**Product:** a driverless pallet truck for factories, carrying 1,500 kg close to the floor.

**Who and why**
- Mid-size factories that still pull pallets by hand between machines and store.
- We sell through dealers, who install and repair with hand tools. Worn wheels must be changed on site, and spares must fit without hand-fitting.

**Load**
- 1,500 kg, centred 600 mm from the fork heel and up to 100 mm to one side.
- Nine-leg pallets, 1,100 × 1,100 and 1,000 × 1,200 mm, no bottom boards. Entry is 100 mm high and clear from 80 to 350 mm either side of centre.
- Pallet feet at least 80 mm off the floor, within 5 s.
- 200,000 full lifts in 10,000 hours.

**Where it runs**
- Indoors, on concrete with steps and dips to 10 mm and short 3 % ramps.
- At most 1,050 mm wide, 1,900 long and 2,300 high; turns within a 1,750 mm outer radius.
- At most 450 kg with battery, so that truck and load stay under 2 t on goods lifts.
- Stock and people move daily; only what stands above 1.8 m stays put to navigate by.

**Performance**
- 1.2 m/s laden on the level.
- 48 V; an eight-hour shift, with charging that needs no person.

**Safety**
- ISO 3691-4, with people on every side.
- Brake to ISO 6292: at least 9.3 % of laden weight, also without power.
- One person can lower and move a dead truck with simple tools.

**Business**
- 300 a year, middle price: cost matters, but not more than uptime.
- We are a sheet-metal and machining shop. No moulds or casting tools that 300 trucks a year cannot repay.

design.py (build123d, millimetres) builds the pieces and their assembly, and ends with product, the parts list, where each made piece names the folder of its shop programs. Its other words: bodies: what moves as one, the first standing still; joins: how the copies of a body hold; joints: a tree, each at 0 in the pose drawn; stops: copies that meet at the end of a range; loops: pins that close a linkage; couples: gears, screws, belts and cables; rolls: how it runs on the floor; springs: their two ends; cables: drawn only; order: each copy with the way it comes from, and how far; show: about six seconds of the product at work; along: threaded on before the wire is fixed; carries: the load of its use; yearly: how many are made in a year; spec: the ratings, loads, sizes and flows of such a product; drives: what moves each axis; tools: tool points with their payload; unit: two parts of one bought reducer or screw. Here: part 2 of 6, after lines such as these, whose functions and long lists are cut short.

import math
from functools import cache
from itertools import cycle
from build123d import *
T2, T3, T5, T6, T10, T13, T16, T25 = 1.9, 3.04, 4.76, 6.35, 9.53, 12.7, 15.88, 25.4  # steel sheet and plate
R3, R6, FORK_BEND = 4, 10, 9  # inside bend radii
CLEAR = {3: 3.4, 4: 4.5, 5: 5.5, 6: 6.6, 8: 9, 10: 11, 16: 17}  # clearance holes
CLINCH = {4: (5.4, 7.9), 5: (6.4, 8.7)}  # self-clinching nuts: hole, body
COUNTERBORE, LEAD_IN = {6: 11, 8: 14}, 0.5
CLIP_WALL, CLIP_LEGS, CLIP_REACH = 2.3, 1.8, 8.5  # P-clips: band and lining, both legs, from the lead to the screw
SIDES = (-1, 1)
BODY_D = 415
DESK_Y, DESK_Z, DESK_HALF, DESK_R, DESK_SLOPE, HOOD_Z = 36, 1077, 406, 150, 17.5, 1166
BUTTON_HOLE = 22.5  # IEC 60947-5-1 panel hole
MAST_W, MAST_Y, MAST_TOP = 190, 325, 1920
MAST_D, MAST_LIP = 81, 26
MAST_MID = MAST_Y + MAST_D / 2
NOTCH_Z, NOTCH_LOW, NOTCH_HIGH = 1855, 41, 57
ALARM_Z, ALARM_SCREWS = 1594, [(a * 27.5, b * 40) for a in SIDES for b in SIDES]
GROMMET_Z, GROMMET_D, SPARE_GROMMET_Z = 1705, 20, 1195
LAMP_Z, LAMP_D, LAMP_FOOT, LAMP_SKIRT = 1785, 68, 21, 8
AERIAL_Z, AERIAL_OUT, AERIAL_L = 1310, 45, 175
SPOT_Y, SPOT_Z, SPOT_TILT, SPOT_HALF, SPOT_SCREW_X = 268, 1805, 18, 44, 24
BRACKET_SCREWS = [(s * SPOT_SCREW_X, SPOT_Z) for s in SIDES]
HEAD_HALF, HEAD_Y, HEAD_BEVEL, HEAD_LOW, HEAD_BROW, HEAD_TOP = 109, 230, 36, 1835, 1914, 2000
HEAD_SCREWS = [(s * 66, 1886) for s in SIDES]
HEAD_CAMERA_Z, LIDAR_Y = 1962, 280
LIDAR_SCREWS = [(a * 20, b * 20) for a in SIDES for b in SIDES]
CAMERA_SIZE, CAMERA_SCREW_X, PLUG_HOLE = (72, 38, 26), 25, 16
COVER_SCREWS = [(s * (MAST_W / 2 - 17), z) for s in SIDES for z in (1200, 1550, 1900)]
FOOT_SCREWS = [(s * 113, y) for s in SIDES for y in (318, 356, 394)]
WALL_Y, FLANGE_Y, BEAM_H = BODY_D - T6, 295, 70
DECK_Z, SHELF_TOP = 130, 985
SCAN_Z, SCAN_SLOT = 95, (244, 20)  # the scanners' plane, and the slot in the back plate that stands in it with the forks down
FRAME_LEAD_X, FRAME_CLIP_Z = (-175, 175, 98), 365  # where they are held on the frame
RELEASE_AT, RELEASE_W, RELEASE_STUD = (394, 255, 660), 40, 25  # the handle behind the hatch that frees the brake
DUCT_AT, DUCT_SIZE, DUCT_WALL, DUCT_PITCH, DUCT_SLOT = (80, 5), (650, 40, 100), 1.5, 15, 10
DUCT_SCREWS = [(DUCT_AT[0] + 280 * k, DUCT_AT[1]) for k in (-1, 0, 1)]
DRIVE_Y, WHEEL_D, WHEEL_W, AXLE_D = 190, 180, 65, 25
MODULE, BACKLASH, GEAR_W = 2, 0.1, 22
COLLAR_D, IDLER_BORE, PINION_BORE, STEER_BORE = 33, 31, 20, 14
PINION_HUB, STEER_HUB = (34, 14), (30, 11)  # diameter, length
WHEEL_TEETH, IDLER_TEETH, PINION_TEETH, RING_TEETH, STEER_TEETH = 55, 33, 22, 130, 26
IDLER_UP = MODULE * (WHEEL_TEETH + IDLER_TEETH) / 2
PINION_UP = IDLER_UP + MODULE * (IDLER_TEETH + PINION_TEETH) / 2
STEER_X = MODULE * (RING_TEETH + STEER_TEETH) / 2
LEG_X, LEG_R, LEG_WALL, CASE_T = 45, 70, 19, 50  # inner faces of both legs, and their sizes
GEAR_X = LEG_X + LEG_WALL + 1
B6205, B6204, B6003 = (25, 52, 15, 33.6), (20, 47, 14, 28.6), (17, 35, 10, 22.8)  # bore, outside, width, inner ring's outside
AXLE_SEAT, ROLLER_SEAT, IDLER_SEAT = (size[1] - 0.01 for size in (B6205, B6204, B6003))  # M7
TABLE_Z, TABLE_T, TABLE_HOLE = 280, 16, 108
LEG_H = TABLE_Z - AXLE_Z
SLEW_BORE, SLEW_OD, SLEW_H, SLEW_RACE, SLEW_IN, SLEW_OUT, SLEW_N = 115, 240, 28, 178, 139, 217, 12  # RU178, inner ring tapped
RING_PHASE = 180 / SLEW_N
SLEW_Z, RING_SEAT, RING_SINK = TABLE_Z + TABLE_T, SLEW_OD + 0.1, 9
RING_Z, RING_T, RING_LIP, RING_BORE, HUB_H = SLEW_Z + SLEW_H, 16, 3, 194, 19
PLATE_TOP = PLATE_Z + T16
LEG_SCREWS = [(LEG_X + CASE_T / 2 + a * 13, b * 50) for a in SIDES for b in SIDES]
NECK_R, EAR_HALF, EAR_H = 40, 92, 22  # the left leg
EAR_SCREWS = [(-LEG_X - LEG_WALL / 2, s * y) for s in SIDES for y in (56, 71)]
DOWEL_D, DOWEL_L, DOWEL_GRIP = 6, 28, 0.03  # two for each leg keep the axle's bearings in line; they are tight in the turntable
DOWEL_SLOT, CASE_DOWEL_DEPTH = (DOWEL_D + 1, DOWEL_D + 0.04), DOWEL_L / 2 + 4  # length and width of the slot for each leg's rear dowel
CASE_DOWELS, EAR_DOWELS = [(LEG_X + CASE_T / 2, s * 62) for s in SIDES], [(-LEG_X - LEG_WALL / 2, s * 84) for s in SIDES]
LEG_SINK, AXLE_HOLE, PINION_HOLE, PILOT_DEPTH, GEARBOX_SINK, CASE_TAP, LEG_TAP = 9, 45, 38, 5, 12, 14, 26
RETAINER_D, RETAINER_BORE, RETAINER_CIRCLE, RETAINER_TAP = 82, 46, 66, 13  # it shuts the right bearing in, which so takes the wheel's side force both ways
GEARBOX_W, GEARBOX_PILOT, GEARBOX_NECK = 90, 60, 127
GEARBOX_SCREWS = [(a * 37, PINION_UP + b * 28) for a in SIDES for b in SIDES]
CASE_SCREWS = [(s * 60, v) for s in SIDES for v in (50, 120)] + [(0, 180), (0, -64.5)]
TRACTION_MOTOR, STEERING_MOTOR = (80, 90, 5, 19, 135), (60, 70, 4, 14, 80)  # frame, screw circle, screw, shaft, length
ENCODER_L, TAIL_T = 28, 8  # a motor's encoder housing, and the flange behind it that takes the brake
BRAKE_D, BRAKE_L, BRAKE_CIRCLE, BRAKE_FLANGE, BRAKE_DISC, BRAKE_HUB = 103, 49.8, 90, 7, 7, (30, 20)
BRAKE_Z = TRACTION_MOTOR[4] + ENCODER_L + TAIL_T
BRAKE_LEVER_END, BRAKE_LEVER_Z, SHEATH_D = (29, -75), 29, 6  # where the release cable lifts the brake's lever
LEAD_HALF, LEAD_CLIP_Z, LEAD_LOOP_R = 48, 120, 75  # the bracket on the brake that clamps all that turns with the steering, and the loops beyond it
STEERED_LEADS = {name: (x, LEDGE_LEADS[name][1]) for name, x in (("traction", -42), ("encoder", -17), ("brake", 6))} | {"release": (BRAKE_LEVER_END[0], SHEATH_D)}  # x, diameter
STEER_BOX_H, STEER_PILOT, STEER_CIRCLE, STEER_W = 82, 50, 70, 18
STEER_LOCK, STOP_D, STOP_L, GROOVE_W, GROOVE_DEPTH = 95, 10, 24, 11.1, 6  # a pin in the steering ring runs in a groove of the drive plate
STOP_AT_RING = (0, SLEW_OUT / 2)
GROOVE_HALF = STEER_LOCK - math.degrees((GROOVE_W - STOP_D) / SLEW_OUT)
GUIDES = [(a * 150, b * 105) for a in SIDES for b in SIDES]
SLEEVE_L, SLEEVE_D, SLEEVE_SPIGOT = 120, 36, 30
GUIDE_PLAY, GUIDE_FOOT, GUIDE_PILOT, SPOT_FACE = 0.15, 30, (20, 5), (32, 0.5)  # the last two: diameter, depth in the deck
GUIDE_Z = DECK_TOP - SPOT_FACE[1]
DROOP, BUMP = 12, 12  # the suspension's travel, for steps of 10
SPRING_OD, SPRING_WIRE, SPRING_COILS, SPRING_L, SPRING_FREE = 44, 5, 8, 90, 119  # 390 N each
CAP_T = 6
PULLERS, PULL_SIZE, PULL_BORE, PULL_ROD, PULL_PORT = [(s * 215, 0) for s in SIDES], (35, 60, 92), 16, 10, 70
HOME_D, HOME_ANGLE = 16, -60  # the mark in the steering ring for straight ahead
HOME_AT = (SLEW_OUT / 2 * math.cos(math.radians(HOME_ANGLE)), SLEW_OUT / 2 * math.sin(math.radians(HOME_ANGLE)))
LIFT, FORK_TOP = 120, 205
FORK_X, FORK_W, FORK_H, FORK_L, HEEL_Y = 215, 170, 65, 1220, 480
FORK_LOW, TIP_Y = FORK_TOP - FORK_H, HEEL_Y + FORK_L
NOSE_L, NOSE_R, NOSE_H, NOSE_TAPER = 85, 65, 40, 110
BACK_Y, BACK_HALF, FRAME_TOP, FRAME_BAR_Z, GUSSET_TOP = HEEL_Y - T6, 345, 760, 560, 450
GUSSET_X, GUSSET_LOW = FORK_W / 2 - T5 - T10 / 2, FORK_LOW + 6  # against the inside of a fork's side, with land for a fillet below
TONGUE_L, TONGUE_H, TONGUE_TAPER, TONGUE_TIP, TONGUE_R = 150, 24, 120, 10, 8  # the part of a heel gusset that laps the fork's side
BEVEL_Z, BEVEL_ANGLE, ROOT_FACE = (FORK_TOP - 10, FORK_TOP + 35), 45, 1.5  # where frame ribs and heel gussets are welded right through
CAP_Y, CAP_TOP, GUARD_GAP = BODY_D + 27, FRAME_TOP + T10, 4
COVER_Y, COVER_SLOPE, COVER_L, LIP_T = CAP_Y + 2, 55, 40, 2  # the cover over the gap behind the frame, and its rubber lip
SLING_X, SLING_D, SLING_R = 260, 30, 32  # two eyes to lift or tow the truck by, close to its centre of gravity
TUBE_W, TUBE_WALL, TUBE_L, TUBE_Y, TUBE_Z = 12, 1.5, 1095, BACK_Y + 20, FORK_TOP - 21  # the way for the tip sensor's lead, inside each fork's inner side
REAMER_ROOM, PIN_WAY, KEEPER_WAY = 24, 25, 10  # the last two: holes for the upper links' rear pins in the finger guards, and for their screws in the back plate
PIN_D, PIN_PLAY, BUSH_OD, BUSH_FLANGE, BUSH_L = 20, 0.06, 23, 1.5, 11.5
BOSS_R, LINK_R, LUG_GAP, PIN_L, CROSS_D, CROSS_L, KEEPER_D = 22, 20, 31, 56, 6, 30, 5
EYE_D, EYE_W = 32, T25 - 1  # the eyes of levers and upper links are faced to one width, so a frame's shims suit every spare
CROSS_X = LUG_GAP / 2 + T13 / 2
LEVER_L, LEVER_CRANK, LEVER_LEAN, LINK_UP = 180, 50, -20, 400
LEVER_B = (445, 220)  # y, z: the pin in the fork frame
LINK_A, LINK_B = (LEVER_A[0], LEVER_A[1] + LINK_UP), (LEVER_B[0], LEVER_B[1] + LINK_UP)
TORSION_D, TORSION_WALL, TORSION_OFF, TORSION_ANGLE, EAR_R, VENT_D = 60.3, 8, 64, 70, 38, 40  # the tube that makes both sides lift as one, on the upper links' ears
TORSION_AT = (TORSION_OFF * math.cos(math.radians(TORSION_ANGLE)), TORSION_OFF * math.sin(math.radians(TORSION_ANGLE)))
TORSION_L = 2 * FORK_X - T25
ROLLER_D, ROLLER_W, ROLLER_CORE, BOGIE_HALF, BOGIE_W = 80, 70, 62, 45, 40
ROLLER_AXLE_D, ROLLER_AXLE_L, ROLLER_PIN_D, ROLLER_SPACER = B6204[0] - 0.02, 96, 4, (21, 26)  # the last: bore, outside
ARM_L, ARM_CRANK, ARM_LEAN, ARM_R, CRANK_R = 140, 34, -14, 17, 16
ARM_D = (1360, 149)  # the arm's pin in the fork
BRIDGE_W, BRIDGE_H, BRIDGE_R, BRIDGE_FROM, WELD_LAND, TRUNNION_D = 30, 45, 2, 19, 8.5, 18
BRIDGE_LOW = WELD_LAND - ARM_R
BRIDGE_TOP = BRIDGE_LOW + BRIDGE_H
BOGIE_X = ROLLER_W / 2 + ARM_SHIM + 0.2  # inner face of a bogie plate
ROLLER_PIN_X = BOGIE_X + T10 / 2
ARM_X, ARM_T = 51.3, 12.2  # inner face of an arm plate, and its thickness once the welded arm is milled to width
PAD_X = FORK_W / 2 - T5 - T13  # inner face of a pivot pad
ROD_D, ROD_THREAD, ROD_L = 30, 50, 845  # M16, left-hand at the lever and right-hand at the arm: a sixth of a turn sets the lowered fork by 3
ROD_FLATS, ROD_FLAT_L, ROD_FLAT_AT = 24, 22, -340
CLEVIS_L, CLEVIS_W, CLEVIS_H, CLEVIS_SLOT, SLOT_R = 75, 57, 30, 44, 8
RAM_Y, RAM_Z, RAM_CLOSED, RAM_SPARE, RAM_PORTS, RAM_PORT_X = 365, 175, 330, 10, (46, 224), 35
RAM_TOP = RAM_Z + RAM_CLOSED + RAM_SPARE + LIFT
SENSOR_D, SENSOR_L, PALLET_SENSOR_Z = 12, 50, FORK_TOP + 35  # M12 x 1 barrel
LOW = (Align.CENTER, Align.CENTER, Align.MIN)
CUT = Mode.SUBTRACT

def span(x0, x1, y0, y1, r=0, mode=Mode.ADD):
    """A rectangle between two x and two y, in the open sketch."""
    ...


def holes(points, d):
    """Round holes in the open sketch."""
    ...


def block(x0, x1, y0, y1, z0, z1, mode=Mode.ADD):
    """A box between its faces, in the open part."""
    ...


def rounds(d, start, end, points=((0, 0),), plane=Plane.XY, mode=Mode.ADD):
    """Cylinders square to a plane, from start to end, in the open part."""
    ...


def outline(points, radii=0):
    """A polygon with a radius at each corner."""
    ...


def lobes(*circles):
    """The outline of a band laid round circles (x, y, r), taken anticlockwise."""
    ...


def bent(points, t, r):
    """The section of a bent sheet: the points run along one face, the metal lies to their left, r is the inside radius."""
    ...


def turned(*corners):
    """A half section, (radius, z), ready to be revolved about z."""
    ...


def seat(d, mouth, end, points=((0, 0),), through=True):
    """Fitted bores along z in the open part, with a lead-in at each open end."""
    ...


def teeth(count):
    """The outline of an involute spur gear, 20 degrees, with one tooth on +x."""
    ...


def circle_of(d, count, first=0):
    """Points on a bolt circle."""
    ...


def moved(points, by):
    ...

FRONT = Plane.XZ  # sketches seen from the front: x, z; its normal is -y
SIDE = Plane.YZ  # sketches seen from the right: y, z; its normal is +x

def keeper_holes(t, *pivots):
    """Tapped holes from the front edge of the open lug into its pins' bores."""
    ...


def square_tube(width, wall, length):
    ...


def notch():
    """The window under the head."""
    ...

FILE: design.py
def make_mast():
    half, back = MAST_W / 2, MAST_Y + MAST_D
    with BuildPart() as mast:
        with BuildSketch(Plane.XY.offset(SHELF_TOP + T10)):
            add(bent([(MAST_LIP - half, back), (-half, back), (-half, MAST_Y), (half, MAST_Y), (half, back), (half - MAST_LIP, back)], T3, R3))
        extrude(amount=MAST_TOP - SHELF_TOP - T10)
        with BuildSketch(FRONT.offset(-MAST_Y)):
            add(notch())
        extrude(amount=-T3, mode=CUT)
        for d, points in ((CLEAR[5], moved(ALARM_SCREWS, (0, ALARM_Z))), (GROMMET_D, [(0, GROMMET_Z), (0, SPARE_GROMMET_Z)]), (CLINCH[5][0], HEAD_SCREWS + BRACKET_SCREWS)):
            rounds(d, -MAST_Y, -MAST_MID, points, FRONT, CUT)
        rounds(CLINCH[4][0], -back, -MAST_MID, COVER_SCREWS, FRONT, CUT)
        rounds(BUTTON_HOLE, -half, half, [(MAST_MID, LAMP_Z)], SIDE, CUT)
        rounds(10.5, -half, half, [(MAST_MID, AERIAL_Z)], SIDE, CUT)
    return mast.part


def make_mast_foot():
    with BuildPart() as foot:
        with BuildSketch():
            span(-130, 130, FLANGE_Y + T6 + 2, WALL_Y - 2, 8)
            span(-70, 70, MAST_Y + 12, MAST_Y + MAST_D - 12, 15, CUT)
            holes(FOOT_SCREWS, CLEAR[6])
        extrude(amount=T10)
    return foot.part


def make_mast_cover():
    with BuildPart() as cover:
        with BuildSketch():
            side = [(MAST_W / 2 - 7, HOOD_Z + 4), (MAST_W / 2 - 7, HEAD_LOW), (HEAD_HALF, HEAD_LOW), (HEAD_HALF, HEAD_TOP + T3)]
            add(outline(side + [(-x, z) for x, z in side[::-1]], 3))
            span(-NOTCH_HIGH - 4, NOTCH_HIGH + 4, NOTCH_Z, MAST_TOP + 20, 5, CUT)
            holes(COVER_SCREWS, CLEAR[4])
            with Locations((0, ALARM_Z)), GridLocations(0, 10, 1, 7):
                SlotOverall(70, 4, mode=CUT)  # for the voice alarm
        extrude(amount=T2)
    return cover.part


HEAD_PLAN = [(-HEAD_HALF, MAST_Y + MAST_D), (-HEAD_HALF, HEAD_Y + HEAD_BEVEL), (HEAD_BEVEL - HEAD_HALF, HEAD_Y),
             (HEAD_HALF - HEAD_BEVEL, HEAD_Y), (HEAD_HALF, HEAD_Y + HEAD_BEVEL), (HEAD_HALF, MAST_Y + MAST_D)]


def make_head_hood():
    with BuildPart() as hood:
        with BuildSketch(Plane.XY.offset(HEAD_LOW)):
            add(bent(HEAD_PLAN, T3, R3))
        extrude(amount=HEAD_TOP - HEAD_LOW)
        with BuildSketch(SIDE):
            Polygon((HEAD_Y, HEAD_LOW), (MAST_Y - 8, HEAD_LOW), (HEAD_Y + HEAD_BEVEL + 14, HEAD_BROW), (HEAD_Y, HEAD_BROW), align=None)
        extrude(amount=HEAD_HALF, both=True, mode=CUT)
        with BuildSketch(FRONT.offset(-HEAD_Y)):
            with Locations((0, HEAD_CAMERA_Z)):
                Circle(PLUG_HOLE / 2)
            with Locations(*[(s * CAMERA_SCREW_X, HEAD_CAMERA_Z) for s in SIDES]):
                Circle(CLEAR[4] / 2)
        extrude(amount=-T3, mode=CUT)
    return hood.part


def make_head_yoke():
    with BuildPart() as yoke:
        with BuildSketch():
            span(T3 - HEAD_HALF, HEAD_HALF - T3, HEAD_LOW, HEAD_TOP)
            add(notch(), mode=CUT)
            span(-42, 42, HEAD_CAMERA_Z - 16, HEAD_CAMERA_Z + 22, 10, CUT)  # cables and screwdriver
            holes(HEAD_SCREWS, CLEAR[5])
        extrude(amount=T3)
    return yoke.part


def make_head_top():
    with BuildPart() as top:
        with BuildSketch():
            add(outline(HEAD_PLAN, [2, *[R3 + T3] * 4, 2]))
            holes(moved(LIDAR_SCREWS, (0, LIDAR_Y)), CLEAR[4])
            holes([(0, LIDAR_Y)], PLUG_HOLE)
        extrude(amount=T3)
    return top.part


def make_spot_bracket():
    half, reach = SPOT_HALF + T3, SPOT_Y - MAST_Y
    with BuildPart() as bracket:
        with BuildSketch():
            add(bent([(half, reach - 15), (half, 0), (-half, 0), (-half, reach - 15)], T3, R3))
        extrude(amount=15, both=True)
        fillet(bracket.edges().filter_by(Axis.X).group_by(Axis.Y)[0], 12)
        rounds(CLEAR[5], -half, half, [(reach, 0)], SIDE, CUT)
        rounds(CLEAR[5], 0, T3, [(s * SPOT_SCREW_X, 0) for s in SIDES], FRONT, CUT)
    return bracket.part


# ---- Fork frame weldment

def make_fork():
    half, end, pivot, low = FORK_W / 2, TIP_Y - NOSE_L, ARM_D[0], ARM_D[1] - ARM_R
    with BuildPart() as fork:
        with BuildSketch(FRONT.offset(-BACK_Y)):
            add(bent([(half, low), (half, FORK_TOP), (-half, FORK_TOP), (-half, low)], T5, FORK_BEND))
        extrude(amount=BACK_Y - end)
        with BuildSketch(SIDE):  # the edges dip only at the arm's pivot, on two ramps, and the tip rises to enter a pallet
            Polygon((BACK_Y, low), (pivot - 25, low), (pivot - 65, FORK_LOW), (BACK_Y, FORK_LOW), align=None)
            Polygon((pivot + 45, low), (end, low), (end, FORK_TOP - NOSE_H - T5), (end - NOSE_TAPER, FORK_LOW), (pivot + 85, FORK_LOW), align=None)
        extrude(amount=half, both=True, mode=CUT)
        with BuildSketch(Plane.XY.offset(FORK_TOP)):  # window over the rollers
            span(-50, 50, ARM_D[0] + 35, ARM_D[0] + ARM_L + BOGIE_HALF + ROLLER_D / 2, 10)
        extrude(amount=-T5, mode=CUT)
        rounds(PIN_D, -half, half, [ARM_D], SIDE, CUT)
    return fork.part


NOSE_PLAN = [(FORK_W / 2, -NOSE_L), (FORK_W / 2, 0), (-FORK_W / 2, 0), (-FORK_W / 2, -NOSE_L)]


def make_fork_tip():
    with BuildPart() as tip:
        extrude(outline(NOSE_PLAN, [0, NOSE_R, NOSE_R, 0]), T5, (0, 0, 1))
    return tip.part


def make_fork_nose():
    with BuildPart() as nose:
        with BuildSketch():
            add(bent(NOSE_PLAN, T5, NOSE_R - T5))
        extrude(amount=-NOSE_H)
        rounds(SENSOR_D, 0, 3 * T5, [(0, -NOSE_H / 2)], FRONT, CUT)
    return nose.part


def make_pivot_pad():
    with BuildPart() as pad:
        with BuildSketch():
            span(-BOSS_R, 40, -ARM_R, 26, 5)
            holes([(0, 0)], PIN_D)
        extrude(amount=T13)
        keeper_holes(T13, (0, 0))
    return pad.part


def make_cable_tube():
    return square_tube(TUBE_W, TUBE_WALL, TUBE_L)


def make_back_plate():
    with BuildPart() as plate:
        with BuildSketch(Plane.XY.offset(FORK_LOW)):
            add(bent([(BACK_HALF, CAP_Y), (BACK_HALF, HEEL_Y), (-BACK_HALF, HEEL_Y), (-BACK_HALF, CAP_Y)], T6, R6))
        extrude(amount=CAP_TOP - FORK_LOW)
        with BuildSketch(FRONT.offset(-HEEL_Y)):
            for x in (-SLING_X, SLING_X):
                add(outline([(x - 55, CAP_TOP), (x + 55, CAP_TOP), (x + SLING_R, CAP_TOP + 2 * SLING_R), (x - SLING_R, CAP_TOP + 2 * SLING_R)], [0, 0, 30, 30]))
                holes([(x, CAP_TOP + SLING_R)], SLING_D)
        extrude(amount=T6)
        with BuildSketch(FRONT.offset(-HEEL_Y)):
            for s in SIDES:
                span(s * FORK_X - FORK_W / 2, s * FORK_X + FORK_W / 2, FORK_LOW - 30, FORK_TOP, FORK_BEND + T5)
            with Locations((0, SCAN_Z + LIFT)):  # with the forks down, the rear scanner looks out here
                RectangleRounded(*SCAN_SLOT, 6)
        extrude(amount=T6, mode=CUT)
        rounds(SENSOR_D, -HEEL_Y, -BACK_Y, [(0, PALLET_SENSOR_Z)], FRONT, CUT)
        rounds(KEEPER_WAY, -HEEL_Y, -BACK_Y, [(a * FORK_X + b * CROSS_X, LINK_B[1]) for a in SIDES for b in SIDES], FRONT, CUT)
        rounds(5, -HEEL_Y, -BACK_Y, [(x - math.copysign(2 + CLIP_REACH, x), FRAME_CLIP_Z) for x in FRAME_LEAD_X], FRONT, CUT)
        rounds(REAMER_ROOM, -BACK_HALF, BACK_HALF, [LEVER_B, LINK_B], SIDE, CUT)  # notches in line with the pivots, behind the finger guards
    return plate.part


def weld_bevels(t):
    """Both faces of the open rib or gusset are bevelled where its rear edge meets a fork's top."""
    (low, high), deep = BEVEL_Z, (t - ROOT_FACE) / 2
    for face, root in ((0, deep), (t, t - deep)):
        wedge = outline([(BACK_Y, face), (BACK_Y, root), (BACK_Y - deep / math.tan(math.radians(BEVEL_ANGLE)), face)])
        extrude(FRONT.offset(-low) * wedge, high - low, (0, 1, 0), mode=CUT)


def make_heel_gusset(bevelled=True):
    """It takes a fork's bending up into the back plate. Its tongue lies inside the fork's side, welded along its lower edge and round its tip."""
    front, tip, top = LEVER_B[0] - BOSS_R, BACK_Y + TONGUE_L, GUSSET_LOW + TONGUE_H
    with BuildPart() as gusset:
        with BuildSketch():
            add(outline([(front + 15, GUSSET_LOW), (tip - TONGUE_TAPER, GUSSET_LOW), (tip, top - TONGUE_TIP), (tip, top), (BACK_Y, top),
                         (BACK_Y, GUSSET_TOP), (BACK_Y - 20, GUSSET_TOP), (front, LEVER_B[1] + 80), (front, LEVER_B[1] - 50)], [0, 0, 0, 0, TONGUE_R, 0, 0, 0, 0]))
            holes([LEVER_B], PIN_D + 2)  # for the reamer and the lever's pin
        extrude(amount=T10)
        if bevelled:
            weld_bevels(T10)
    return gusset.part


def make_frame_rib(bevelled=True):
    front, low = LEVER_B[0] - BOSS_R, LEVER_B[1] - BOSS_R
    with BuildPart() as rib:
        with BuildSketch():
            add(outline([(front, low), (BACK_Y, low), (BACK_Y, FRAME_TOP), (CAP_Y, FRAME_TOP), (front, LINK_B[1] + BOSS_R)], [15, 0, 0, 0, 0]))
            holes([LEVER_B, LINK_B], PIN_D)
        extrude(amount=T13)
        if bevelled:
            weld_bevels(T13)
        keeper_holes(T13, LEVER_B)
        rounds(KEEPER_D, LINK_B[0], BACK_Y, [(LINK_B[1], T13 / 2)], SIDE, CUT)  # this pin is fitted in the truck, and its screw from behind
    return rib.part


def make_ram_head():
    front = RAM_Y - BOSS_R
    with BuildPart() as lug:
        with BuildSketch():
            add(outline([(BACK_Y, FRAME_BAR_Z), (BACK_Y, FRAME_TOP), (CAP_Y, FRAME_TOP), (CAP_Y - 12, RAM_TOP + 40), (front, RAM_TOP + 15), (front, RAM_TOP - 15), (CAP_Y, FRAME_BAR_Z)], [0, 0, 0, 20, 12, 12, 0]))
            holes([(RAM_Y, RAM_TOP)], PIN_D)
            holes([LINK_B], REAMER_ROOM)
        extrude(amount=T13)
        keeper_holes(T13, (RAM_Y, RAM_TOP))
    return lug.part


def make_frame_bar():
    half = FORK_X - LUG_GAP / 2 - T13
    with BuildPart() as bar:
        with BuildSketch():
            span(-half, half, LEVER_B[0] - BOSS_R, BACK_Y)
        extrude(amount=T10)
    return bar.part


def make_frame_cap():
    half = BACK_HALF - T6
    with BuildPart() as cap:
        with BuildSketch():
            add(outline([(-half, CAP_Y), (half, CAP_Y), (half, BACK_Y), (-half, BACK_Y)], [3, 3, R6, R6]))
        extrude(amount=T10)
    return cap.part


def up_cover(along, out=0):
    """A point (y, z) on the frame cover's slope, or so far outside its lower face."""
    slope = math.radians(COVER_SLOPE)
    return COVER_Y - along * math.cos(slope) + out * math.sin(slope), CAP_TOP + along * math.sin(slope) + out * math.cos(slope)


def make_frame_cover():
    """With its lip and the finger guards it shuts the gap behind the frame; with the forks down it still lies over the wall's slots."""
    with BuildPart() as cover:
        with BuildSketch(SIDE):
            add(bent([up_cover(COVER_L), up_cover(0), (COVER_Y + 20, CAP_TOP)], T3, R3))
        extrude(amount=BACK_HALF, both=True)
    return cover.part


def make_cover_lip():
    """It is bent up by the wall, and follows it as the frame swings 10 to and fro."""
    wall = BODY_D - 0.3
    reach = COVER_L + (up_cover(COVER_L, T3)[0] - wall) / math.cos(math.radians(COVER_SLOPE))
    with BuildPart() as lip:
        with BuildSketch(SIDE):
            add(bent([(wall, up_cover(reach, T3)[1] + 20), up_cover(reach, T3), up_cover(COVER_L - 20, T3)], LIP_T, 10))
        extrude(amount=BACK_HALF, both=True)
    return lip.part


# ---- Lift linkage

def faced_eyes(*points):
    """Bores for two bushes each in the open lever, faced on both sides to the set width."""
    for s in SIDES:
        rounds(EYE_D, s * EYE_W / 2, s * T25, points, mode=CUT)
    seat(BUSH_OD, -EYE_W / 2, EYE_W / 2, points)


def make_lever():
    crank = (LEVER_L + LEVER_CRANK * math.sin(math.radians(LEVER_LEAN)), -LEVER_CRANK * math.cos(math.radians(LEVER_LEAN)))
    with BuildPart() as lever:
        with BuildSketch():
            add(lobes((0, 0, LINK_R), (*crank, LINK_R), (LEVER_L, 0, BOSS_R)))
        extrude(amount=T25 / 2, both=True)
        faced_eyes((0, 0), crank, (LEVER_L, 0))
    return lever.part


def make_upper_link():
    """The torsion tube is welded to its ear."""
    with BuildPart() as link:
        with BuildSketch() as flat:
            add(lobes((0, 0, LINK_R), (LEVER_L, 0, LINK_R)))
            add(lobes((0, 0, LINK_R), (LEVER_L / 3, 0, LINK_R), (*TORSION_AT, EAR_R)))
            fillet(flat.vertices().sort_by_distance((LEVER_L / 3 + LINK_R, LINK_R, 0))[0], 20)
            holes([TORSION_AT], VENT_D)
        extrude(amount=T25 / 2, both=True)
        faced_eyes((0, 0), (LEVER_L, 0))
    return link.part


def make_torsion_tube():
    """It takes the roll of a load that stands off centre: 580 N m and 19 MPa for 1500 kg, 100 aside."""
    with BuildPart() as tube:
        with BuildSketch():
            Circle(TORSION_D / 2)
            Circle(TORSION_D / 2 - TORSION_WALL, mode=CUT)
        extrude(amount=TORSION_L / 2, both=True)
    return tube.part


def pin(d, length, cross_d, *cross):
    r, end = d / 2, length / 2
    with BuildPart() as part:
        revolve(turned((0, -end), (r - 1, -end), (r, 1 - end), (r, end - 1), (r - 1, end), (0, end)), Axis.Z)
        rounds(cross_d, -d, d, [(0, z) for z in cross], SIDE, CUT)
    return part.part


def make_pivot_pin():
    return pin(PIN_D - PIN_PLAY, PIN_L, CROSS_D, CROSS_X)


def make_arm_pin():
    return pin(PIN_D - PIN_PLAY, FORK_W, CROSS_D, PAD_X + T13 / 2)


def make_push_rod():
    end, r = ROD_L / 2, ROD_D / 2
    half = [(r, end - ROD_THREAD - 1), (r - 1, end - ROD_THREAD), (8, end - ROD_THREAD), (8, end - 1.5), (6.5, end), (0, end)]  # M16 ends
    with BuildPart() as rod:
        revolve(turned(*[(x, -z) for x, z in half[::-1]], *half), Axis.Z)
        for s in SIDES:  # flats for a spanner
            block(-r, r, s * ROD_FLATS / 2, s * r, ROD_FLAT_AT - ROD_FLAT_L / 2, ROD_FLAT_AT + ROD_FLAT_L / 2, CUT)
    return rod.part


def make_clevis():
    """The pin lies along z at the origin, the rod toward +x."""
    with BuildPart() as clevis:
        with BuildSketch():
            Circle(CLEVIS_H / 2)
            span(0, CLEVIS_L, -CLEVIS_H / 2, CLEVIS_H / 2)
            holes([(0, 0)], PIN_D)
        extrude(amount=CLEVIS_W / 2, both=True)
        with BuildSketch(FRONT):
            span(-CLEVIS_L, CLEVIS_SLOT, -LUG_GAP / 2, LUG_GAP / 2, SLOT_R)
        extrude(amount=CLEVIS_H, both=True, mode=CUT)
        rounds(16, 0, CLEVIS_L, plane=SIDE, mode=CUT)
        rounds(CROSS_D, -CLEVIS_H, CLEVIS_H, [(0, CROSS_X)], FRONT, CUT)
    return clevis.part


def make_arm_plate():
    """Its hump leaves land for a fillet all round the bridge."""
    with BuildPart() as plate:
        with BuildSketch():
            add(lobes((0, 0, ARM_R), (ARM_L, 0, ARM_R), (BRIDGE_FROM + BRIDGE_W, BRIDGE_TOP, WELD_LAND), (BRIDGE_FROM, BRIDGE_TOP, WELD_LAND)))
        extrude(amount=ARM_T)
        seat(BUSH_OD, 0, ARM_T, [(0, 0), (ARM_L, 0)])
    return plate.part


def make_arm_bridge():
    with BuildPart() as bridge:
        with BuildSketch():
            RectangleRounded(BRIDGE_W, BRIDGE_H, BRIDGE_R)
        extrude(amount=ARM_X, both=True)
    return bridge.part


def make_arm_crank():
    """It forks over the bridge, and is welded to three of its sides."""
    eye = (ARM_CRANK * math.sin(math.radians(ARM_LEAN)), ARM_CRANK * math.cos(math.radians(ARM_LEAN)))
    tip = BRIDGE_FROM + BRIDGE_W - BRIDGE_R - WELD_LAND
    with BuildPart() as crank:
        with BuildSketch():
            add(lobes((0, 0, CRANK_R), (tip, BRIDGE_LOW, WELD_LAND), (tip, BRIDGE_TOP, WELD_LAND), (*eye, CRANK_R)))
            span(BRIDGE_FROM, ARM_L, BRIDGE_LOW, BRIDGE_TOP, BRIDGE_R, CUT)
            holes([(0, 0)], PIN_D + 0.5)
        extrude(amount=T25 / 2, both=True)
        seat(BUSH_OD, -T25 / 2, T25 / 2, [eye])
    return crank.part


def make_bogie_plate():
    with BuildPart() as plate:
        with BuildSketch():
            SlotCenterToCenter(2 * BOGIE_HALF, BOGIE_W)
            holes([(0, 0)], TRUNNION_D)
        extrude(amount=T10)
        seat(B6204[0], 0, T10, [(s * BOGIE_HALF, 0) for s in SIDES])
        rounds(ROLLER_PIN_D, -BOGIE_W, BOGIE_W, [(s * BOGIE_HALF, T10 / 2) for s in SIDES], FRONT, CUT)
    return plate.part


def make_trunnion():
    shank, r = TRUNNION_D / 2 + 0.025, (PIN_D - PIN_PLAY) / 2  # pressed into the bogie plate
    collar, end = ARM_X - BUSH_FLANGE - 0.4 - BOGIE_X - T10, ARM_X + ARM_T - BOGIE_X - T10
    with BuildPart() as part:
        revolve(turned((0, -9), (shank - 0.7, -9), (shank, -8.3), (shank, 0), (14, 0), (14, collar), (r, collar), (r, end - 1), (r - 1, end), (0, end)), Axis.Z)
    return part.part


def make_roller_axle():
    """It lies in the bores of both bogie plates, and a spring pin holds each end."""
    return pin(ROLLER_AXLE_D, ROLLER_AXLE_L, ROLLER_PIN_D, -ROLLER_PIN_X, ROLLER_PIN_X)


def make_roller_spacer():
    """It stands between the inner rings. A dummy pin keeps it in line until the axle drives that out."""
    bore, outside = ROLLER_SPACER
    with BuildPart() as spacer:
        Cylinder(outside / 2, ROLLER_W - 2 * B6204[2])
        Cylinder(bore / 2, ROLLER_W, mode=CUT)
    return spacer.part


# ---- Drive unit

def leg_outline():
    return outline([(-LEG_R, LEG_H), (-LEG_R, -LEG_R), (LEG_R, -LEG_R), (LEG_R, LEG_H)], [0, LEG_R - 1, LEG_R - 1, 0])


def gear_room():
    """The pocket round the three gears."""
    with BuildSketch() as room:
        for up, count in ((0, WHEEL_TEETH), (IDLER_UP, IDLER_TEETH), (PINION_UP, PINION_TEETH)):
            with Locations((0, up)):
                Circle(MODULE * (count / 2 + 1) + 2)
    return room.sketch


def dowel_seats(front, rear, depth):
    """In the top face of the open leg: a reamed hole that places it, and a slot in line with that, which only keeps it from turning."""
    rounds(DOWEL_D, -LEG_H, depth - LEG_H, [front], FRONT, CUT)
    with BuildSketch(FRONT.offset(-LEG_H)) as slot:
        with Locations(rear):
            SlotOverall(*DOWEL_SLOT)
    extrude(slot.sketch, depth, FRONT.z_dir, mode=CUT)


def make_gear_case():
    """The right leg: z runs outward from its inner face, y up from the axle."""
    with BuildPart() as case:
        extrude(leg_outline(), CASE_T, (0, 0, 1))
        with BuildSketch(Plane.XY.offset(CASE_T)):
            add(gear_room())
        extrude(amount=LEG_WALL - CASE_T, mode=CUT)
        seat(AXLE_SEAT, 0, B6205[2], through=False)
        rounds(AXLE_HOLE, 0, LEG_WALL, mode=CUT)
        rounds(5, 0, RETAINER_TAP, circle_of(RETAINER_CIRCLE, 4, 45), mode=CUT)
        rounds(B6003[0], 0, LEG_WALL, [(0, IDLER_UP)], mode=CUT)
        seat(GEARBOX_PILOT, 0, PILOT_DEPTH, [(0, PINION_UP)], False)
        rounds(PINION_HOLE, 0, LEG_WALL, [(0, PINION_UP)], mode=CUT)
        with Locations(*[(u, v, CASE_T) for u, v in GEARBOX_SCREWS]):
            CounterBoreHole(CLEAR[6] / 2, COUNTERBORE[6] / 2, GEARBOX_SINK)
        rounds(4, CASE_T - CASE_TAP, CASE_T, CASE_SCREWS, mode=CUT)
        rounds(8, -LEG_H, LEG_TAP - LEG_H, [(y, x - LEG_X) for x, y in LEG_SCREWS], FRONT, CUT)
        dowel_seats(*[(y, x - LEG_X) for x, y in CASE_DOWELS], CASE_DOWEL_DEPTH)
    return case.part


def eared_outline():
    side = [(NECK_R, -NECK_R), (NECK_R, LEG_H - EAR_H), (EAR_HALF, LEG_H - EAR_H), (EAR_HALF, LEG_H)]
    radii = [NECK_R - 1, 8.5, 0, 0]
    return outline(side + [(-x, y) for x, y in side[::-1]], radii + radii[::-1])


def make_bearing_leg():
    """The left leg. It is screwed on and dowelled from below, so the wheel can be changed with the drive unit in the truck."""
    with BuildPart() as leg:
        extrude(eared_outline(), LEG_WALL, (0, 0, 1))
        seat(AXLE_SEAT, 0, B6205[2], through=False)
        rounds(AXLE_HOLE, 0, LEG_WALL, mode=CUT)
        rounds(CLEAR[8], -LEG_H, EAR_H - LEG_H, [(y, -x - LEG_X) for x, y in EAR_SCREWS], FRONT, CUT)
        dowel_seats(*[(-y, -x - LEG_X) for x, y in EAR_DOWELS], EAR_H)
    return leg.part


def make_case_cover():
    with BuildPart() as cover:
        with BuildSketch():
            add(leg_outline())
            span(-LEG_R, LEG_R, LEG_H - 1, LEG_H, mode=CUT)
            holes(CASE_SCREWS, CLEAR[4])
        extrude(amount=T2)
    return cover.part


def make_bearing_retainer():
    with BuildPart() as retainer:
        with BuildSketch():
            Circle(RETAINER_D / 2)
            holes([(0, 0)], RETAINER_BORE)
            holes(circle_of(RETAINER_CIRCLE, 4, 45), CLEAR[5])
        extrude(amount=T5)
    return retainer.part


def make_lead_bracket():
    """It lies on the brake under two of its screws, and stands up on the steering axis. Its tongue takes the release cable's sheath."""
    (x, y), front, bend = BRAKE_LEVER_END, -32, -FORK_BEND - 3
    with BuildPart() as bracket:
        with BuildSketch(SIDE):
            add(bent([(bend, 0), (T5, 0), (T5, LEAD_CLIP_Z + 12)], T5, FORK_BEND))
        extrude(amount=LEAD_HALF, both=True)
        fillet(bracket.edges().filter_by(Axis.Y).group_by(Axis.Z)[-1], 5)
        with BuildSketch():
            add(outline([(-LEAD_HALF, bend), (-LEAD_HALF, front), (x - 12, front), (x - 12, y - 12), (x + 12, y - 12), (LEAD_HALF, front), (LEAD_HALF, bend)], [0, 6, 6, 10, 10, 20, 0]))
            holes(circle_of(BRAKE_CIRCLE, 3, 90)[1:], CLEAR[5])
            holes([BRAKE_LEVER_END], 6)
        extrude(amount=T5)
        rounds(5, -T5, 0, [(u + d / 2 + CLIP_REACH, LEAD_CLIP_Z) for u, d in STEERED_LEADS.values()], FRONT, CUT)
    return bracket.part


KEYS = {25: (8, 7, 4), 20: (6, 6, 3.5), 14: (5, 5, 3)}  # DIN 6885 by shaft: width, height, depth in the shaft
WHEEL_KEY, GEAR_KEY, PINION_KEY, STEER_KEY = 50, 22, 28, 25  # lengths
GEAR_KEY_X, PINION_KEY_X, STEER_KEY_Z = GEAR_X + GEAR_W - 1 - GEAR_KEY / 2, GEAR_X + (GEAR_W - PINION_HUB[1]) / 2, (STEER_W + STEER_HUB[1]) / 2
AXLE_KEYWAYS = [(0, WHEEL_KEY), (GEAR_KEY_X + 4, GEAR_KEY + 16)]  # middle, length; the second runs out at the axle's end


def keyseat(d, at, length):
    """A keyway on the +x side of the shaft in the open part."""
    width, _, depth = KEYS[d]
    with BuildSketch(SIDE.offset(d / 2 - depth)) as slot:
        with Locations((0, at)):
            SlotOverall(length, width, rotation=90)
    extrude(slot.sketch, d, mode=CUT)


def keyway_to(d):
    return d / 2 + KEYS[d][1] - KEYS[d][2] + 0.3

def keyed_bore(d, start, end):
    seat(d, start, end)
    block(0, keyway_to(d), -KEYS[d][0] / 2, KEYS[d][0] / 2, start, end, CUT)


def make_drive_axle():
    r, first, last, tapped = AXLE_D / 2, 0.5 - LEG_X - B6205[2], GEAR_X + GEAR_W - 0.5, 22  # M8 in each end
    with BuildPart() as axle:
        revolve(turned((0, first + tapped), (4, first + tapped), (4, first), (r - 0.7, first), (r, first + 0.7), (r, WHEEL_W / 2), (COLLAR_D / 2, WHEEL_W / 2), (COLLAR_D / 2, LEG_X), (r, LEG_X),
                       (r, last - 0.7), (r - 0.7, last), (4, last), (4, last - tapped), (0, last - tapped)), Axis.Z)
        for middle, length in AXLE_KEYWAYS:
            keyseat(AXLE_D, middle, length)
    return axle.part


def make_axle_spacer():
    with BuildPart() as spacer:
        rounds(COLLAR_D, 0, LEG_X - WHEEL_W / 2)
        rounds(AXLE_D + 0.2, 0, LEG_X, mode=CUT)
    return spacer.part


def end_washer(d, screw, t):
    with BuildPart() as washer:
        rounds(d, 0, t)
        with Locations((0, 0, t)):
            CounterSinkHole(CLEAR[screw] / 2, 1.125 * screw, counter_sink_angle=90)
    return washer.part


def make_end_washer():
    return end_washer(COLLAR_D, 8, 6)


def make_steering_washer():
    return end_washer(22, 5, 4)


def hub_gear(count, width, bore, hub_d, hub_l):
    with BuildPart() as gear:
        extrude(teeth(count), width, (0, 0, 1))
        rounds(hub_d, -hub_l, 0)
        keyed_bore(bore, -hub_l, width)
    return gear.part


def make_wheel_gear():
    return hub_gear(WHEEL_TEETH, GEAR_W, AXLE_D, COLLAR_D, GEAR_X - LEG_X - B6205[2])


def make_idler_gear():
    with BuildPart() as gear:
        extrude(teeth(IDLER_TEETH), GEAR_W, (0, 0, 1))
        rounds(IDLER_BORE, 0, GEAR_W, mode=CUT)
        seat(IDLER_SEAT, 0, B6003[2], through=False)
        seat(IDLER_SEAT, GEAR_W, GEAR_W - B6003[2], through=False)
    return gear.part


def make_idler_pin():
    """It slides through the bearings and the case. A screw from inside draws its head onto the inner rings and the shims between them."""
    r, head, tapped = B6003[0] / 2 - 0.005, GEAR_X + GEAR_W - LEG_X, 16  # M5
    with BuildPart() as part:
        revolve(turned((0, tapped), (2.5, tapped), (2.5, 0.5), (r - 0.7, 0.5), (r, 1.2), (r, head), (11, head), (11, head + 3.5), (10.5, head + 4), (0, head + 4)), Axis.Z)
    return part.part


def make_drive_pinion():
    return hub_gear(PINION_TEETH, GEAR_W, PINION_BORE, *PINION_HUB)


def make_steering_pinion():
    return hub_gear(STEER_TEETH, STEER_W, STEER_BORE, *STEER_HUB)


def make_turntable():
    rim, pilot, hole, relief = SLEW_OD / 2 + 4, RING_SEAT / 2, TABLE_HOLE / 2, RING_BORE / 2
    with BuildPart() as table:
        revolve(turned((hole, 0), (rim, 0), (rim, TABLE_T + 3), (pilot + LEAD_IN, TABLE_T + 3), (pilot, TABLE_T + 3 - LEAD_IN), (pilot, TABLE_T), (relief, TABLE_T), (relief, TABLE_T - 1), (hole, TABLE_T - 1)), Axis.Z)
        rounds(8, 0, TABLE_T, circle_of(SLEW_OUT, SLEW_N, RING_PHASE) + EAR_SCREWS, mode=CUT)
        rounds(DOWEL_D - DOWEL_GRIP, 0, TABLE_T, CASE_DOWELS + EAR_DOWELS, mode=CUT)
        rounds(CLEAR[8], 0, TABLE_T, LEG_SCREWS, mode=CUT)
        rounds(COUNTERBORE[8], TABLE_T - 1 - LEG_SINK, TABLE_T, LEG_SCREWS, mode=CUT)
    return table.part


def make_steering_ring():
    with BuildPart() as ring:
        extrude(teeth(RING_TEETH).moved(Pos(0, 0, -RING_LIP)), RING_T + RING_LIP, (0, 0, 1))
        rounds(RING_BORE, 0, RING_T, mode=CUT)
        seat(RING_SEAT, -RING_LIP, 0, through=False)
        with Locations((0, 0, RING_T)), PolarLocations(SLEW_OUT / 2, SLEW_N, RING_PHASE):
            CounterBoreHole(CLEAR[8] / 2, COUNTERBORE[8] / 2, RING_SINK)
        rounds(HOME_D, RING_T - RING_SINK, RING_T, [HOME_AT], mode=CUT)
        rounds(STOP_D - DOWEL_GRIP, 0, RING_T, [STOP_AT_RING], mode=CUT)
    return ring.part


def make_slewing_hub():
    hole, pilot, rim = TABLE_HOLE / 2, SLEW_BORE / 2 - 0.03, SLEW_IN / 2 + 11
    with BuildPart() as hub:
        revolve(turned((hole, -5), (pilot - 0.7, -5), (pilot, -4.3), (pilot, 0), (rim, 0), (rim, HUB_H), (pilot, HUB_H), (pilot, HUB_H + 4.3), (pilot - 0.7, HUB_H + 5), (hole, HUB_H + 5)), Axis.Z)
        rounds(CLEAR[8], 0, HUB_H, circle_of(SLEW_IN, SLEW_N), mode=CUT)
    return hub.part


def make_drive_plate():
    x, y, tip = GUIDES[-1][0] + 26, GUIDES[-1][1] + 26, PULLERS[1][0] + 18
    side, radii = [(x, -y), (x, -55), (tip, -20), (tip, 20), (x, 55), (x, y)], [26, 10, 15, 15, 10, 26]
    with BuildPart() as plate:
        with BuildSketch():
            add(outline(side + [(-u, -v) for u, v in side], radii * 2))
            holes(PULLERS, CLEAR[PULL_ROD])
            holes(circle_of(SLEW_IN, SLEW_N), CLEAR[8])
            holes(GUIDES, SLEEVE_SPIGOT)
            holes(moved(circle_of(STEER_CIRCLE, 4, 45), (STEER_X, 0)), 5)
            holes([HOME_AT], SENSOR_D)
        extrude(amount=T16)
        seat(SLEW_BORE, T16, 0, through=False)
        seat(STEER_PILOT, T16, 0, [(STEER_X, 0)], False)
        with BuildSketch():  # its ends are the steering's stops
            SlotArc(Edge.make_circle(SLEW_OUT / 2, Plane.XY, 90 - GROOVE_HALF, 90 + GROOVE_HALF), GROOVE_W)
        extrude(amount=GROOVE_DEPTH, mode=CUT)
    return plate.part


def make_guide_sleeve():
    spigot, r = SLEEVE_SPIGOT / 2 + 0.02, SLEEVE_D / 2  # pressed into the drive plate
    with BuildPart() as sleeve:
        revolve(turned((0, -SLEEVE_L), (r - 1, -SLEEVE_L), (r, 1 - SLEEVE_L), (r, -T16), (spigot, -T16), (spigot, -0.7), (spigot - 0.7, 0), (0, 0)), Axis.Z)
        seat(BUSH_OD, -SLEEVE_L, 0)
    return sleeve.part


GUIDE_STOP = PLATE_TOP - SLEEVE_L - BUSH_FLANGE - DROOP - GUIDE_Z  # along a guide post, from its seat
GUIDE_TOP = PLATE_TOP + SPRING_L - GUIDE_Z
GUIDE_THREADS = [(-33, -GUIDE_PILOT[1] - 3), (GUIDE_TOP - 6, GUIDE_TOP + 32)]  # M16


def make_guide_post():
    """Pilot and shoulder stand in a seat that is cut after welding."""
    r, foot, low, high = (PIN_D - GUIDE_PLAY) / 2, GUIDE_FOOT / 2, GUIDE_THREADS[0][0], GUIDE_THREADS[1][1]
    pilot, end = GUIDE_PILOT[0] / 2 - 0.01, -GUIDE_PILOT[1]
    with BuildPart() as post:
        revolve(turned((0, low), (6.5, low), (8, low + 1.5), (8, end), (pilot - LEAD_IN, end), (pilot, end + LEAD_IN), (pilot, 0), (foot, 0), (foot, GUIDE_STOP), (r, GUIDE_STOP),
                       (r, GUIDE_TOP - 13), (r - 1, GUIDE_TOP - 12), (8, GUIDE_TOP - 12), (8, high - 1.5), (6.5, high), (0, high)), Axis.Z)
        rounds(8, -20, 20, [(0, 60)], SIDE, CUT)  # for a holding bar
    return post.part


def make_spring_cap():
    bore, skirt, rim, end = PIN_D / 2 + 0.25, SPRING_OD / 2 - SPRING_WIRE - 1.5, SPRING_OD / 2 + 1, BUSH_FLANGE + BUMP - SPRING_L  # the skirt is the bump stop
    with BuildPart() as cap:
        revolve(turned((bore, end), (skirt - 1, end), (skirt, end + 1), (skirt, 0), (rim, 0), (rim, CAP_T), (CLEAR[16] / 2, CAP_T), (CLEAR[16] / 2, 0), (bore, 0)), Axis.Z)
    return cap.part


def make_spring():
    with BuildPart() as spring:
        rounds(SPRING_OD, 0, SPRING_L)
        rounds(SPRING_OD - 2 * SPRING_WIRE, 0, SPRING_L, mode=CUT)
    return spring.part


# ---- Standard parts

def socket(d, top, depth):
    with BuildSketch(Plane.XY.offset(top)) as hexagon:
        RegularPolygon(d / 2, 6, major_radius=False)
    extrude(hexagon.sketch, -depth, mode=CUT)


def shank(d, length):
    return [(0, -length), (d / 2 - 0.1 * d, -length), (d / 2, 0.1 * d - length)]


@cache
def cap_screw(d, length):  # ISO 4762
    head, key = {3: (5.5, 2.5), 4: (7, 3), 5: (8.5, 4), 6: (10, 5), 8: (13, 6), 10: (16, 8)}[d]
    with BuildPart() as screw:
        revolve(turned(*shank(d, length), (d / 2, 0), (head / 2, 0), (head / 2, 0.9 * d), (head / 2 - 0.1 * d, d), (0, d)), Axis.Z)
        socket(key, d, 0.55 * d)
    return screw.part


@cache
def button_screw(d, length):  # ISO 7380
    head, key, top = {4: (7.6, 2.5, 2.2), 5: (9.5, 3, 2.75), 6: (10.5, 4, 3.3)}[d]
    with BuildPart() as screw:
        revolve(turned(*shank(d, length), (d / 2, 0), (head / 2, 0), (head / 2, 0.15 * top), (0.42 * head, 0.6 * top), (0.25 * head, top), (0, top)), Axis.Z)
        socket(key, top, 0.6 * top)
    return screw.part


@cache
def sunk_screw(d, length):  # ISO 10642
    with BuildPart() as screw:
        revolve(turned(*shank(d, length), (d / 2, -0.62 * d), (1.12 * d, 0), (0, 0)), Axis.Z)
        socket({5: 3, 8: 5}[d], 0, 0.45 * d)
    return screw.part


def hexagon(flats, start, end):
    with BuildSketch(Plane.XY.offset(start)) as section:
        RegularPolygon(flats / 2, 6, major_radius=False)
    extrude(section.sketch, end - start)


@cache
def nut(d, flats, height, collar=0):
    with BuildPart() as part:
        hexagon(flats, 0, height)
        if collar:
            rounds(0.92 * flats, height, height + collar)
        rounds(d, 0, height + collar, mode=CUT)
    return part.part


@cache
def clinch_nut(d):
    with BuildPart() as part:
        rounds(CLINCH[d][1], 0, 2)
        rounds(CLINCH[d][0], -0.9, 0)
        rounds(d, -0.9, 2, mode=CUT)
    return part.part


@cache
def standoff(d, length, stud):
    with BuildPart() as part:
        hexagon({3: 5.5, 6: 10}[d], 0, length)
        rounds(d, -stud, 0)
        rounds(d, 2, length, mode=CUT)
    return part.part


@cache
def ring(bore, outside, width):
    with BuildPart() as part:
        rounds(outside, 0, width)
        rounds(bore, 0, width, mode=CUT)
    return part.part


def inner_ring(size):
    return ring(size[0], size[3], size[2])


def outer_ring(size):
    return ring(size[3] + 0.6, size[1], size[2])


@cache
def bush():
    r, out, end = PIN_D / 2, BUSH_OD / 2, BUSH_FLANGE - BUSH_L
    with BuildPart() as part:
        revolve(turned((r, end), (out - 0.3, end), (out, end + 0.6), (out, 0), (15, 0), (15, BUSH_FLANGE), (r, BUSH_FLANGE)), Axis.Z)
    return part.part


@cache
def spring_pin(d, length):  # ISO 8752
    with BuildPart() as part:
        with Locations((0, 0, -length / 2)):
            Cylinder(d / 2, length)
            chamfer(part.edges().filter_by(GeomType.CIRCLE), d / 6, d / 12)
            Cylinder(d / 3, length, mode=CUT)
        block(-0.3, 0.3, -d, 0, -length, 0, CUT)
    return part.part


def key(d, length, form=SlotOverall):  # DIN 6885 A; with square ends, B
    width, height, _ = KEYS[d]
    with BuildPart() as part:
        with BuildSketch():
            form(length, width)
        extrude(amount=height)
        chamfer(part.faces().sort_by(Axis.Z)[0].edges() + part.faces().sort_by(Axis.Z)[-1].edges(), 0.3)
    return part.part


def grommet(panel, bore=8, hole=GROMMET_D):
    r = hole / 2
    with BuildPart() as part:
        revolve(turned((bore / 2, -panel - 2), (r - 0.5, -panel - 2), (r + 0.8, -panel - 0.5), (r + 0.8, -panel), (r, -panel), (r, 0), (r + 2.5, 0), (r + 2, 2), (bore / 2, 2)), Axis.Z)
    return part.part


@cache
def dowel(d, length, draw=0):  # ISO 8734; with a thread to draw it by, ISO 8735
    with BuildPart() as part:
        rounds(d, 0, length)
        chamfer(part.edges().filter_by(GeomType.CIRCLE), 0.08 * d)
        if draw:
            rounds(draw, length - 2 * draw, length, mode=CUT)
    return part.part


@cache
def p_clip(d):
    """The lead runs along y, and the screw stands at +x."""
    screw = d / 2 + CLIP_REACH
    with BuildPart() as part:
        with BuildSketch():
            span(0, screw + 6, -6, 6, 2)
            holes([(screw, 0)], 5.3)
        extrude(amount=CLIP_LEGS)
        rounds(d + 2 * CLIP_WALL - 0.2, -7, 7, [(0, d / 2 + CLIP_WALL)], FRONT)
        rounds(d, -7, 7, [(0, d / 2 + CLIP_WALL)], FRONT, CUT)
    return part.part


def trunking(size, length):
    """It stands on y = 0 and runs along z, with its lid on."""
    width, height = size
    with BuildPart() as part:
        with BuildSketch():
            span(-width / 2, width / 2, 0, height, 1)
            span(DUCT_WALL - width / 2, width / 2 - DUCT_WALL, DUCT_WALL, height - DUCT_WALL, mode=CUT)
        extrude(amount=length)
    return part.part


def make_wiring_duct():
    length, width, height = DUCT_SIZE
    with BuildPart() as duct:
        block(-length / 2, length / 2, -width / 2, width / 2, 0, height - DUCT_WALL)
        block(-length, length, DUCT_WALL - width / 2, width / 2 - DUCT_WALL, DUCT_WALL, height, CUT)
        with Locations((0, 0, 12)), GridLocations(DUCT_PITCH, 0, length // DUCT_PITCH, 1):
            Box(DUCT_SLOT, 2 * width, height, align=LOW, mode=CUT)
        rounds(CLEAR[4], 0, DUCT_WALL, moved(DUCT_SCREWS, [-v for v in DUCT_AT]), mode=CUT)
    return duct.part


def make_duct_lid():
    length, width, height = DUCT_SIZE
    with BuildPart() as lid:
        block(-length / 2, length / 2, -width / 2 - 1, width / 2 + 1, height - 4, height)
        block(-length, length, -width / 2, width / 2, 0, height - DUCT_WALL, CUT)
    return lid.part


def tube_plug(width, wall, bore=0):
    inside = width - 2 * wall
    with BuildPart() as part:
        with BuildSketch():
            RectangleRounded(width, width, 2 * wall)
            if bore:
                Circle(bore / 2, mode=CUT)
        extrude(amount=3)
        with BuildSketch():
            RectangleRounded(inside, inside, wall)
            Rectangle(inside - 4, inside - 4, mode=CUT)
        extrude(amount=-12)
    return part.part


def make_hose_fitting():  # G1/4
    with BuildPart() as part:
        hexagon(19, 0, 8)
        rounds(13.2, -10, 0)
        rounds(15, 8, 22)
        rounds(6, -10, 22, mode=CUT)
    return part.part


def make_hose_tee():  # G1/4; its branch points along x
    with BuildPart() as part:
        hexagon(19, 0, 8)
        rounds(13.2, -10, 0)
        rounds(15, 8, 36)
        rounds(13, 0, 20, [(0, 18)], SIDE)
        rounds(6, -10, 36, mode=CUT)
        rounds(5, 0, 20, [(0, 18)], SIDE, CUT)
    return part.part


# ---- Bought drive parts

def motor_flange(frame, start, end, turn=0):
    with BuildSketch(Plane.XY.offset(start)) as flange:
        Rectangle(frame, frame, rotation=turn)
        Circle(0.65 * frame, mode=Mode.INTERSECT)
    extrude(flange.sketch, end - start)


def servo_case(motor, braked=False):
    frame, circle, screw, shaft, length = motor
    with BuildPart() as case:
        motor_flange(frame, 0, 8)
        with BuildSketch(Plane.XY.offset(8)):
            Rectangle(frame, frame)
            with PolarLocations(circle / 2 + 8, 4, 45):
                RectangleRounded(30, 30, 6, mode=CUT)  # room for the screws
        extrude(amount=length - 8)
        rounds(frame - 14, length, length + ENCODER_L)
        if braked:
            with BuildSketch(Plane.XY.offset(BRAKE_Z)):
                Circle(BRAKE_D / 2)
                holes(circle_of(circle, 4, 45), 10)  # the motor's own screws pass here
                holes(circle_of(BRAKE_CIRCLE, 3, 90), 5)
            extrude(amount=-TAIL_T)
        else:
            chamfer(case.edges().group_by(Axis.Z)[-1], 4)
        rounds(0.75 * frame, -3, 0)
        block(-13, 13, -frame / 2 - 16, 0, length - 32, length - 6)  # power socket
        block(-9, 9, -frame / 2 - 8, 0, length + 4, length + 20)  # encoder socket
        rounds(0.55 * frame, 14, length - 14, mode=CUT)
        rounds(shaft + 0.1, -3, BRAKE_Z if braked else length + ENCODER_L, mode=CUT)
        rounds(CLEAR[screw], 0, 8, circle_of(circle, 4, 45), mode=CUT)
    return case.part


def servo_rotor(motor, braked=False):
    frame, _, _, shaft, length = motor
    end = BRAKE_Z + BRAKE_FLANGE + BRAKE_HUB[1] if braked else length + ENCODER_L
    with BuildPart() as rotor:
        rounds(shaft, -30, end)
        rounds(0.55 * frame - 1, 14.2, length - 14.2)
        block(0, shaft / 2 + 2, -2.5, 2.5, -28, -8)  # its key
        if braked:
            block(0, shaft / 2 + 2.5, -3, 3, end - 18, end - 2)  # the brake's key
        else:
            hexagon(10, end, end + 12)  # to steer by hand
    return rotor.part


def make_brake():
    """Flange, armature plate and coil body on three sleeves, and the lever of the hand release; it is drawn released."""
    r, screws, plate = BRAKE_D / 2, circle_of(BRAKE_CIRCLE, 3, 90), BRAKE_FLANGE + BRAKE_DISC + 0.2
    with BuildPart() as brake:
        rounds(BRAKE_D, plate, BRAKE_L)
        chamfer(brake.edges().group_by(Axis.Z)[-1], 1)
        rounds(9, 0, plate, screws)
        rounds(BRAKE_D, 0, BRAKE_FLANGE - 0.1)
        rounds(BRAKE_HUB[0] + 1, 0, BRAKE_L, mode=CUT)
        rounds(5.3, 0, BRAKE_L, screws, mode=CUT)
        way = Vector(BRAKE_LEVER_END).normalized()
        yoke = Plane((0, 0, BRAKE_LEVER_Z), way, (0, 0, 1))
        with BuildSketch(yoke):
            Circle(r + 4)
            Circle(r + 1, mode=CUT)
            span(-BRAKE_D, -7, -BRAKE_D, BRAKE_D, mode=CUT)
        extrude(amount=7, both=True)
        for s in SIDES:  # its pivots
            rounds(6, s * (r - 1), s * (r + 2), plane=Plane(yoke.origin, way, yoke.y_dir))
        rounds(8, r + 2, math.hypot(*BRAKE_LEVER_END) + 8, plane=Plane(yoke.origin, (0, 0, 1), way))
    return brake.part


def make_sheath_end():  # M6
    with BuildPart() as part:
        hexagon(10, 0, 5)
        rounds(6, -7, 0)
        rounds(SHEATH_D + 2, 5, 16)
        rounds(2.4, -7, 16, mode=CUT)
    return part.part


def make_release_handle():
    """Pulled and turned it stays out, in the way of the hatch."""
    with BuildPart() as part:
        hexagon(14, 0, 4)
        rounds(10, -RELEASE_STUD, 0)
        rounds(6, 4, 36)
        rounds(12, -25, 25, [(0, 36)], SIDE)
    return part.part


def make_brake_disc():
    shaft, (hub, length) = TRACTION_MOTOR[3], BRAKE_HUB
    with BuildPart() as disc:
        rounds(BRAKE_CIRCLE - 13, BRAKE_FLANGE, BRAKE_FLANGE + BRAKE_DISC)
        rounds(hub, BRAKE_FLANGE, BRAKE_FLANGE + length)
        rounds(shaft, 0, BRAKE_L, mode=CUT)
        block(0, shaft / 2 + 2.8, -3, 3, 0, BRAKE_L, CUT)
    return disc.part


def gearbox_input(motor, start, top, sun=0):
    """The sun shaft, which takes the motor's keyed shaft."""
    shaft = motor[3]
    with BuildPart() as part:
        rounds(shaft + 10, start, top - 6)
        if sun:
            rounds(12, start - sun, start)
        rounds(shaft + 16, top - 44, top - 36)
        rounds(shaft, top - 31, top, mode=CUT)
        block(0, shaft / 2 + 2.3, -2.5, 2.5, top - 31, top, CUT)
    return part.part


def input_room(motor, start, top):
    frame, circle, screw, shaft, _ = motor
    rounds(shaft + 10.1, start, top, mode=CUT)
    rounds(shaft + 17, top - 44.2, top - 35.8, mode=CUT)
    rounds(0.75 * frame + 0.05, top - 4, top, mode=CUT)
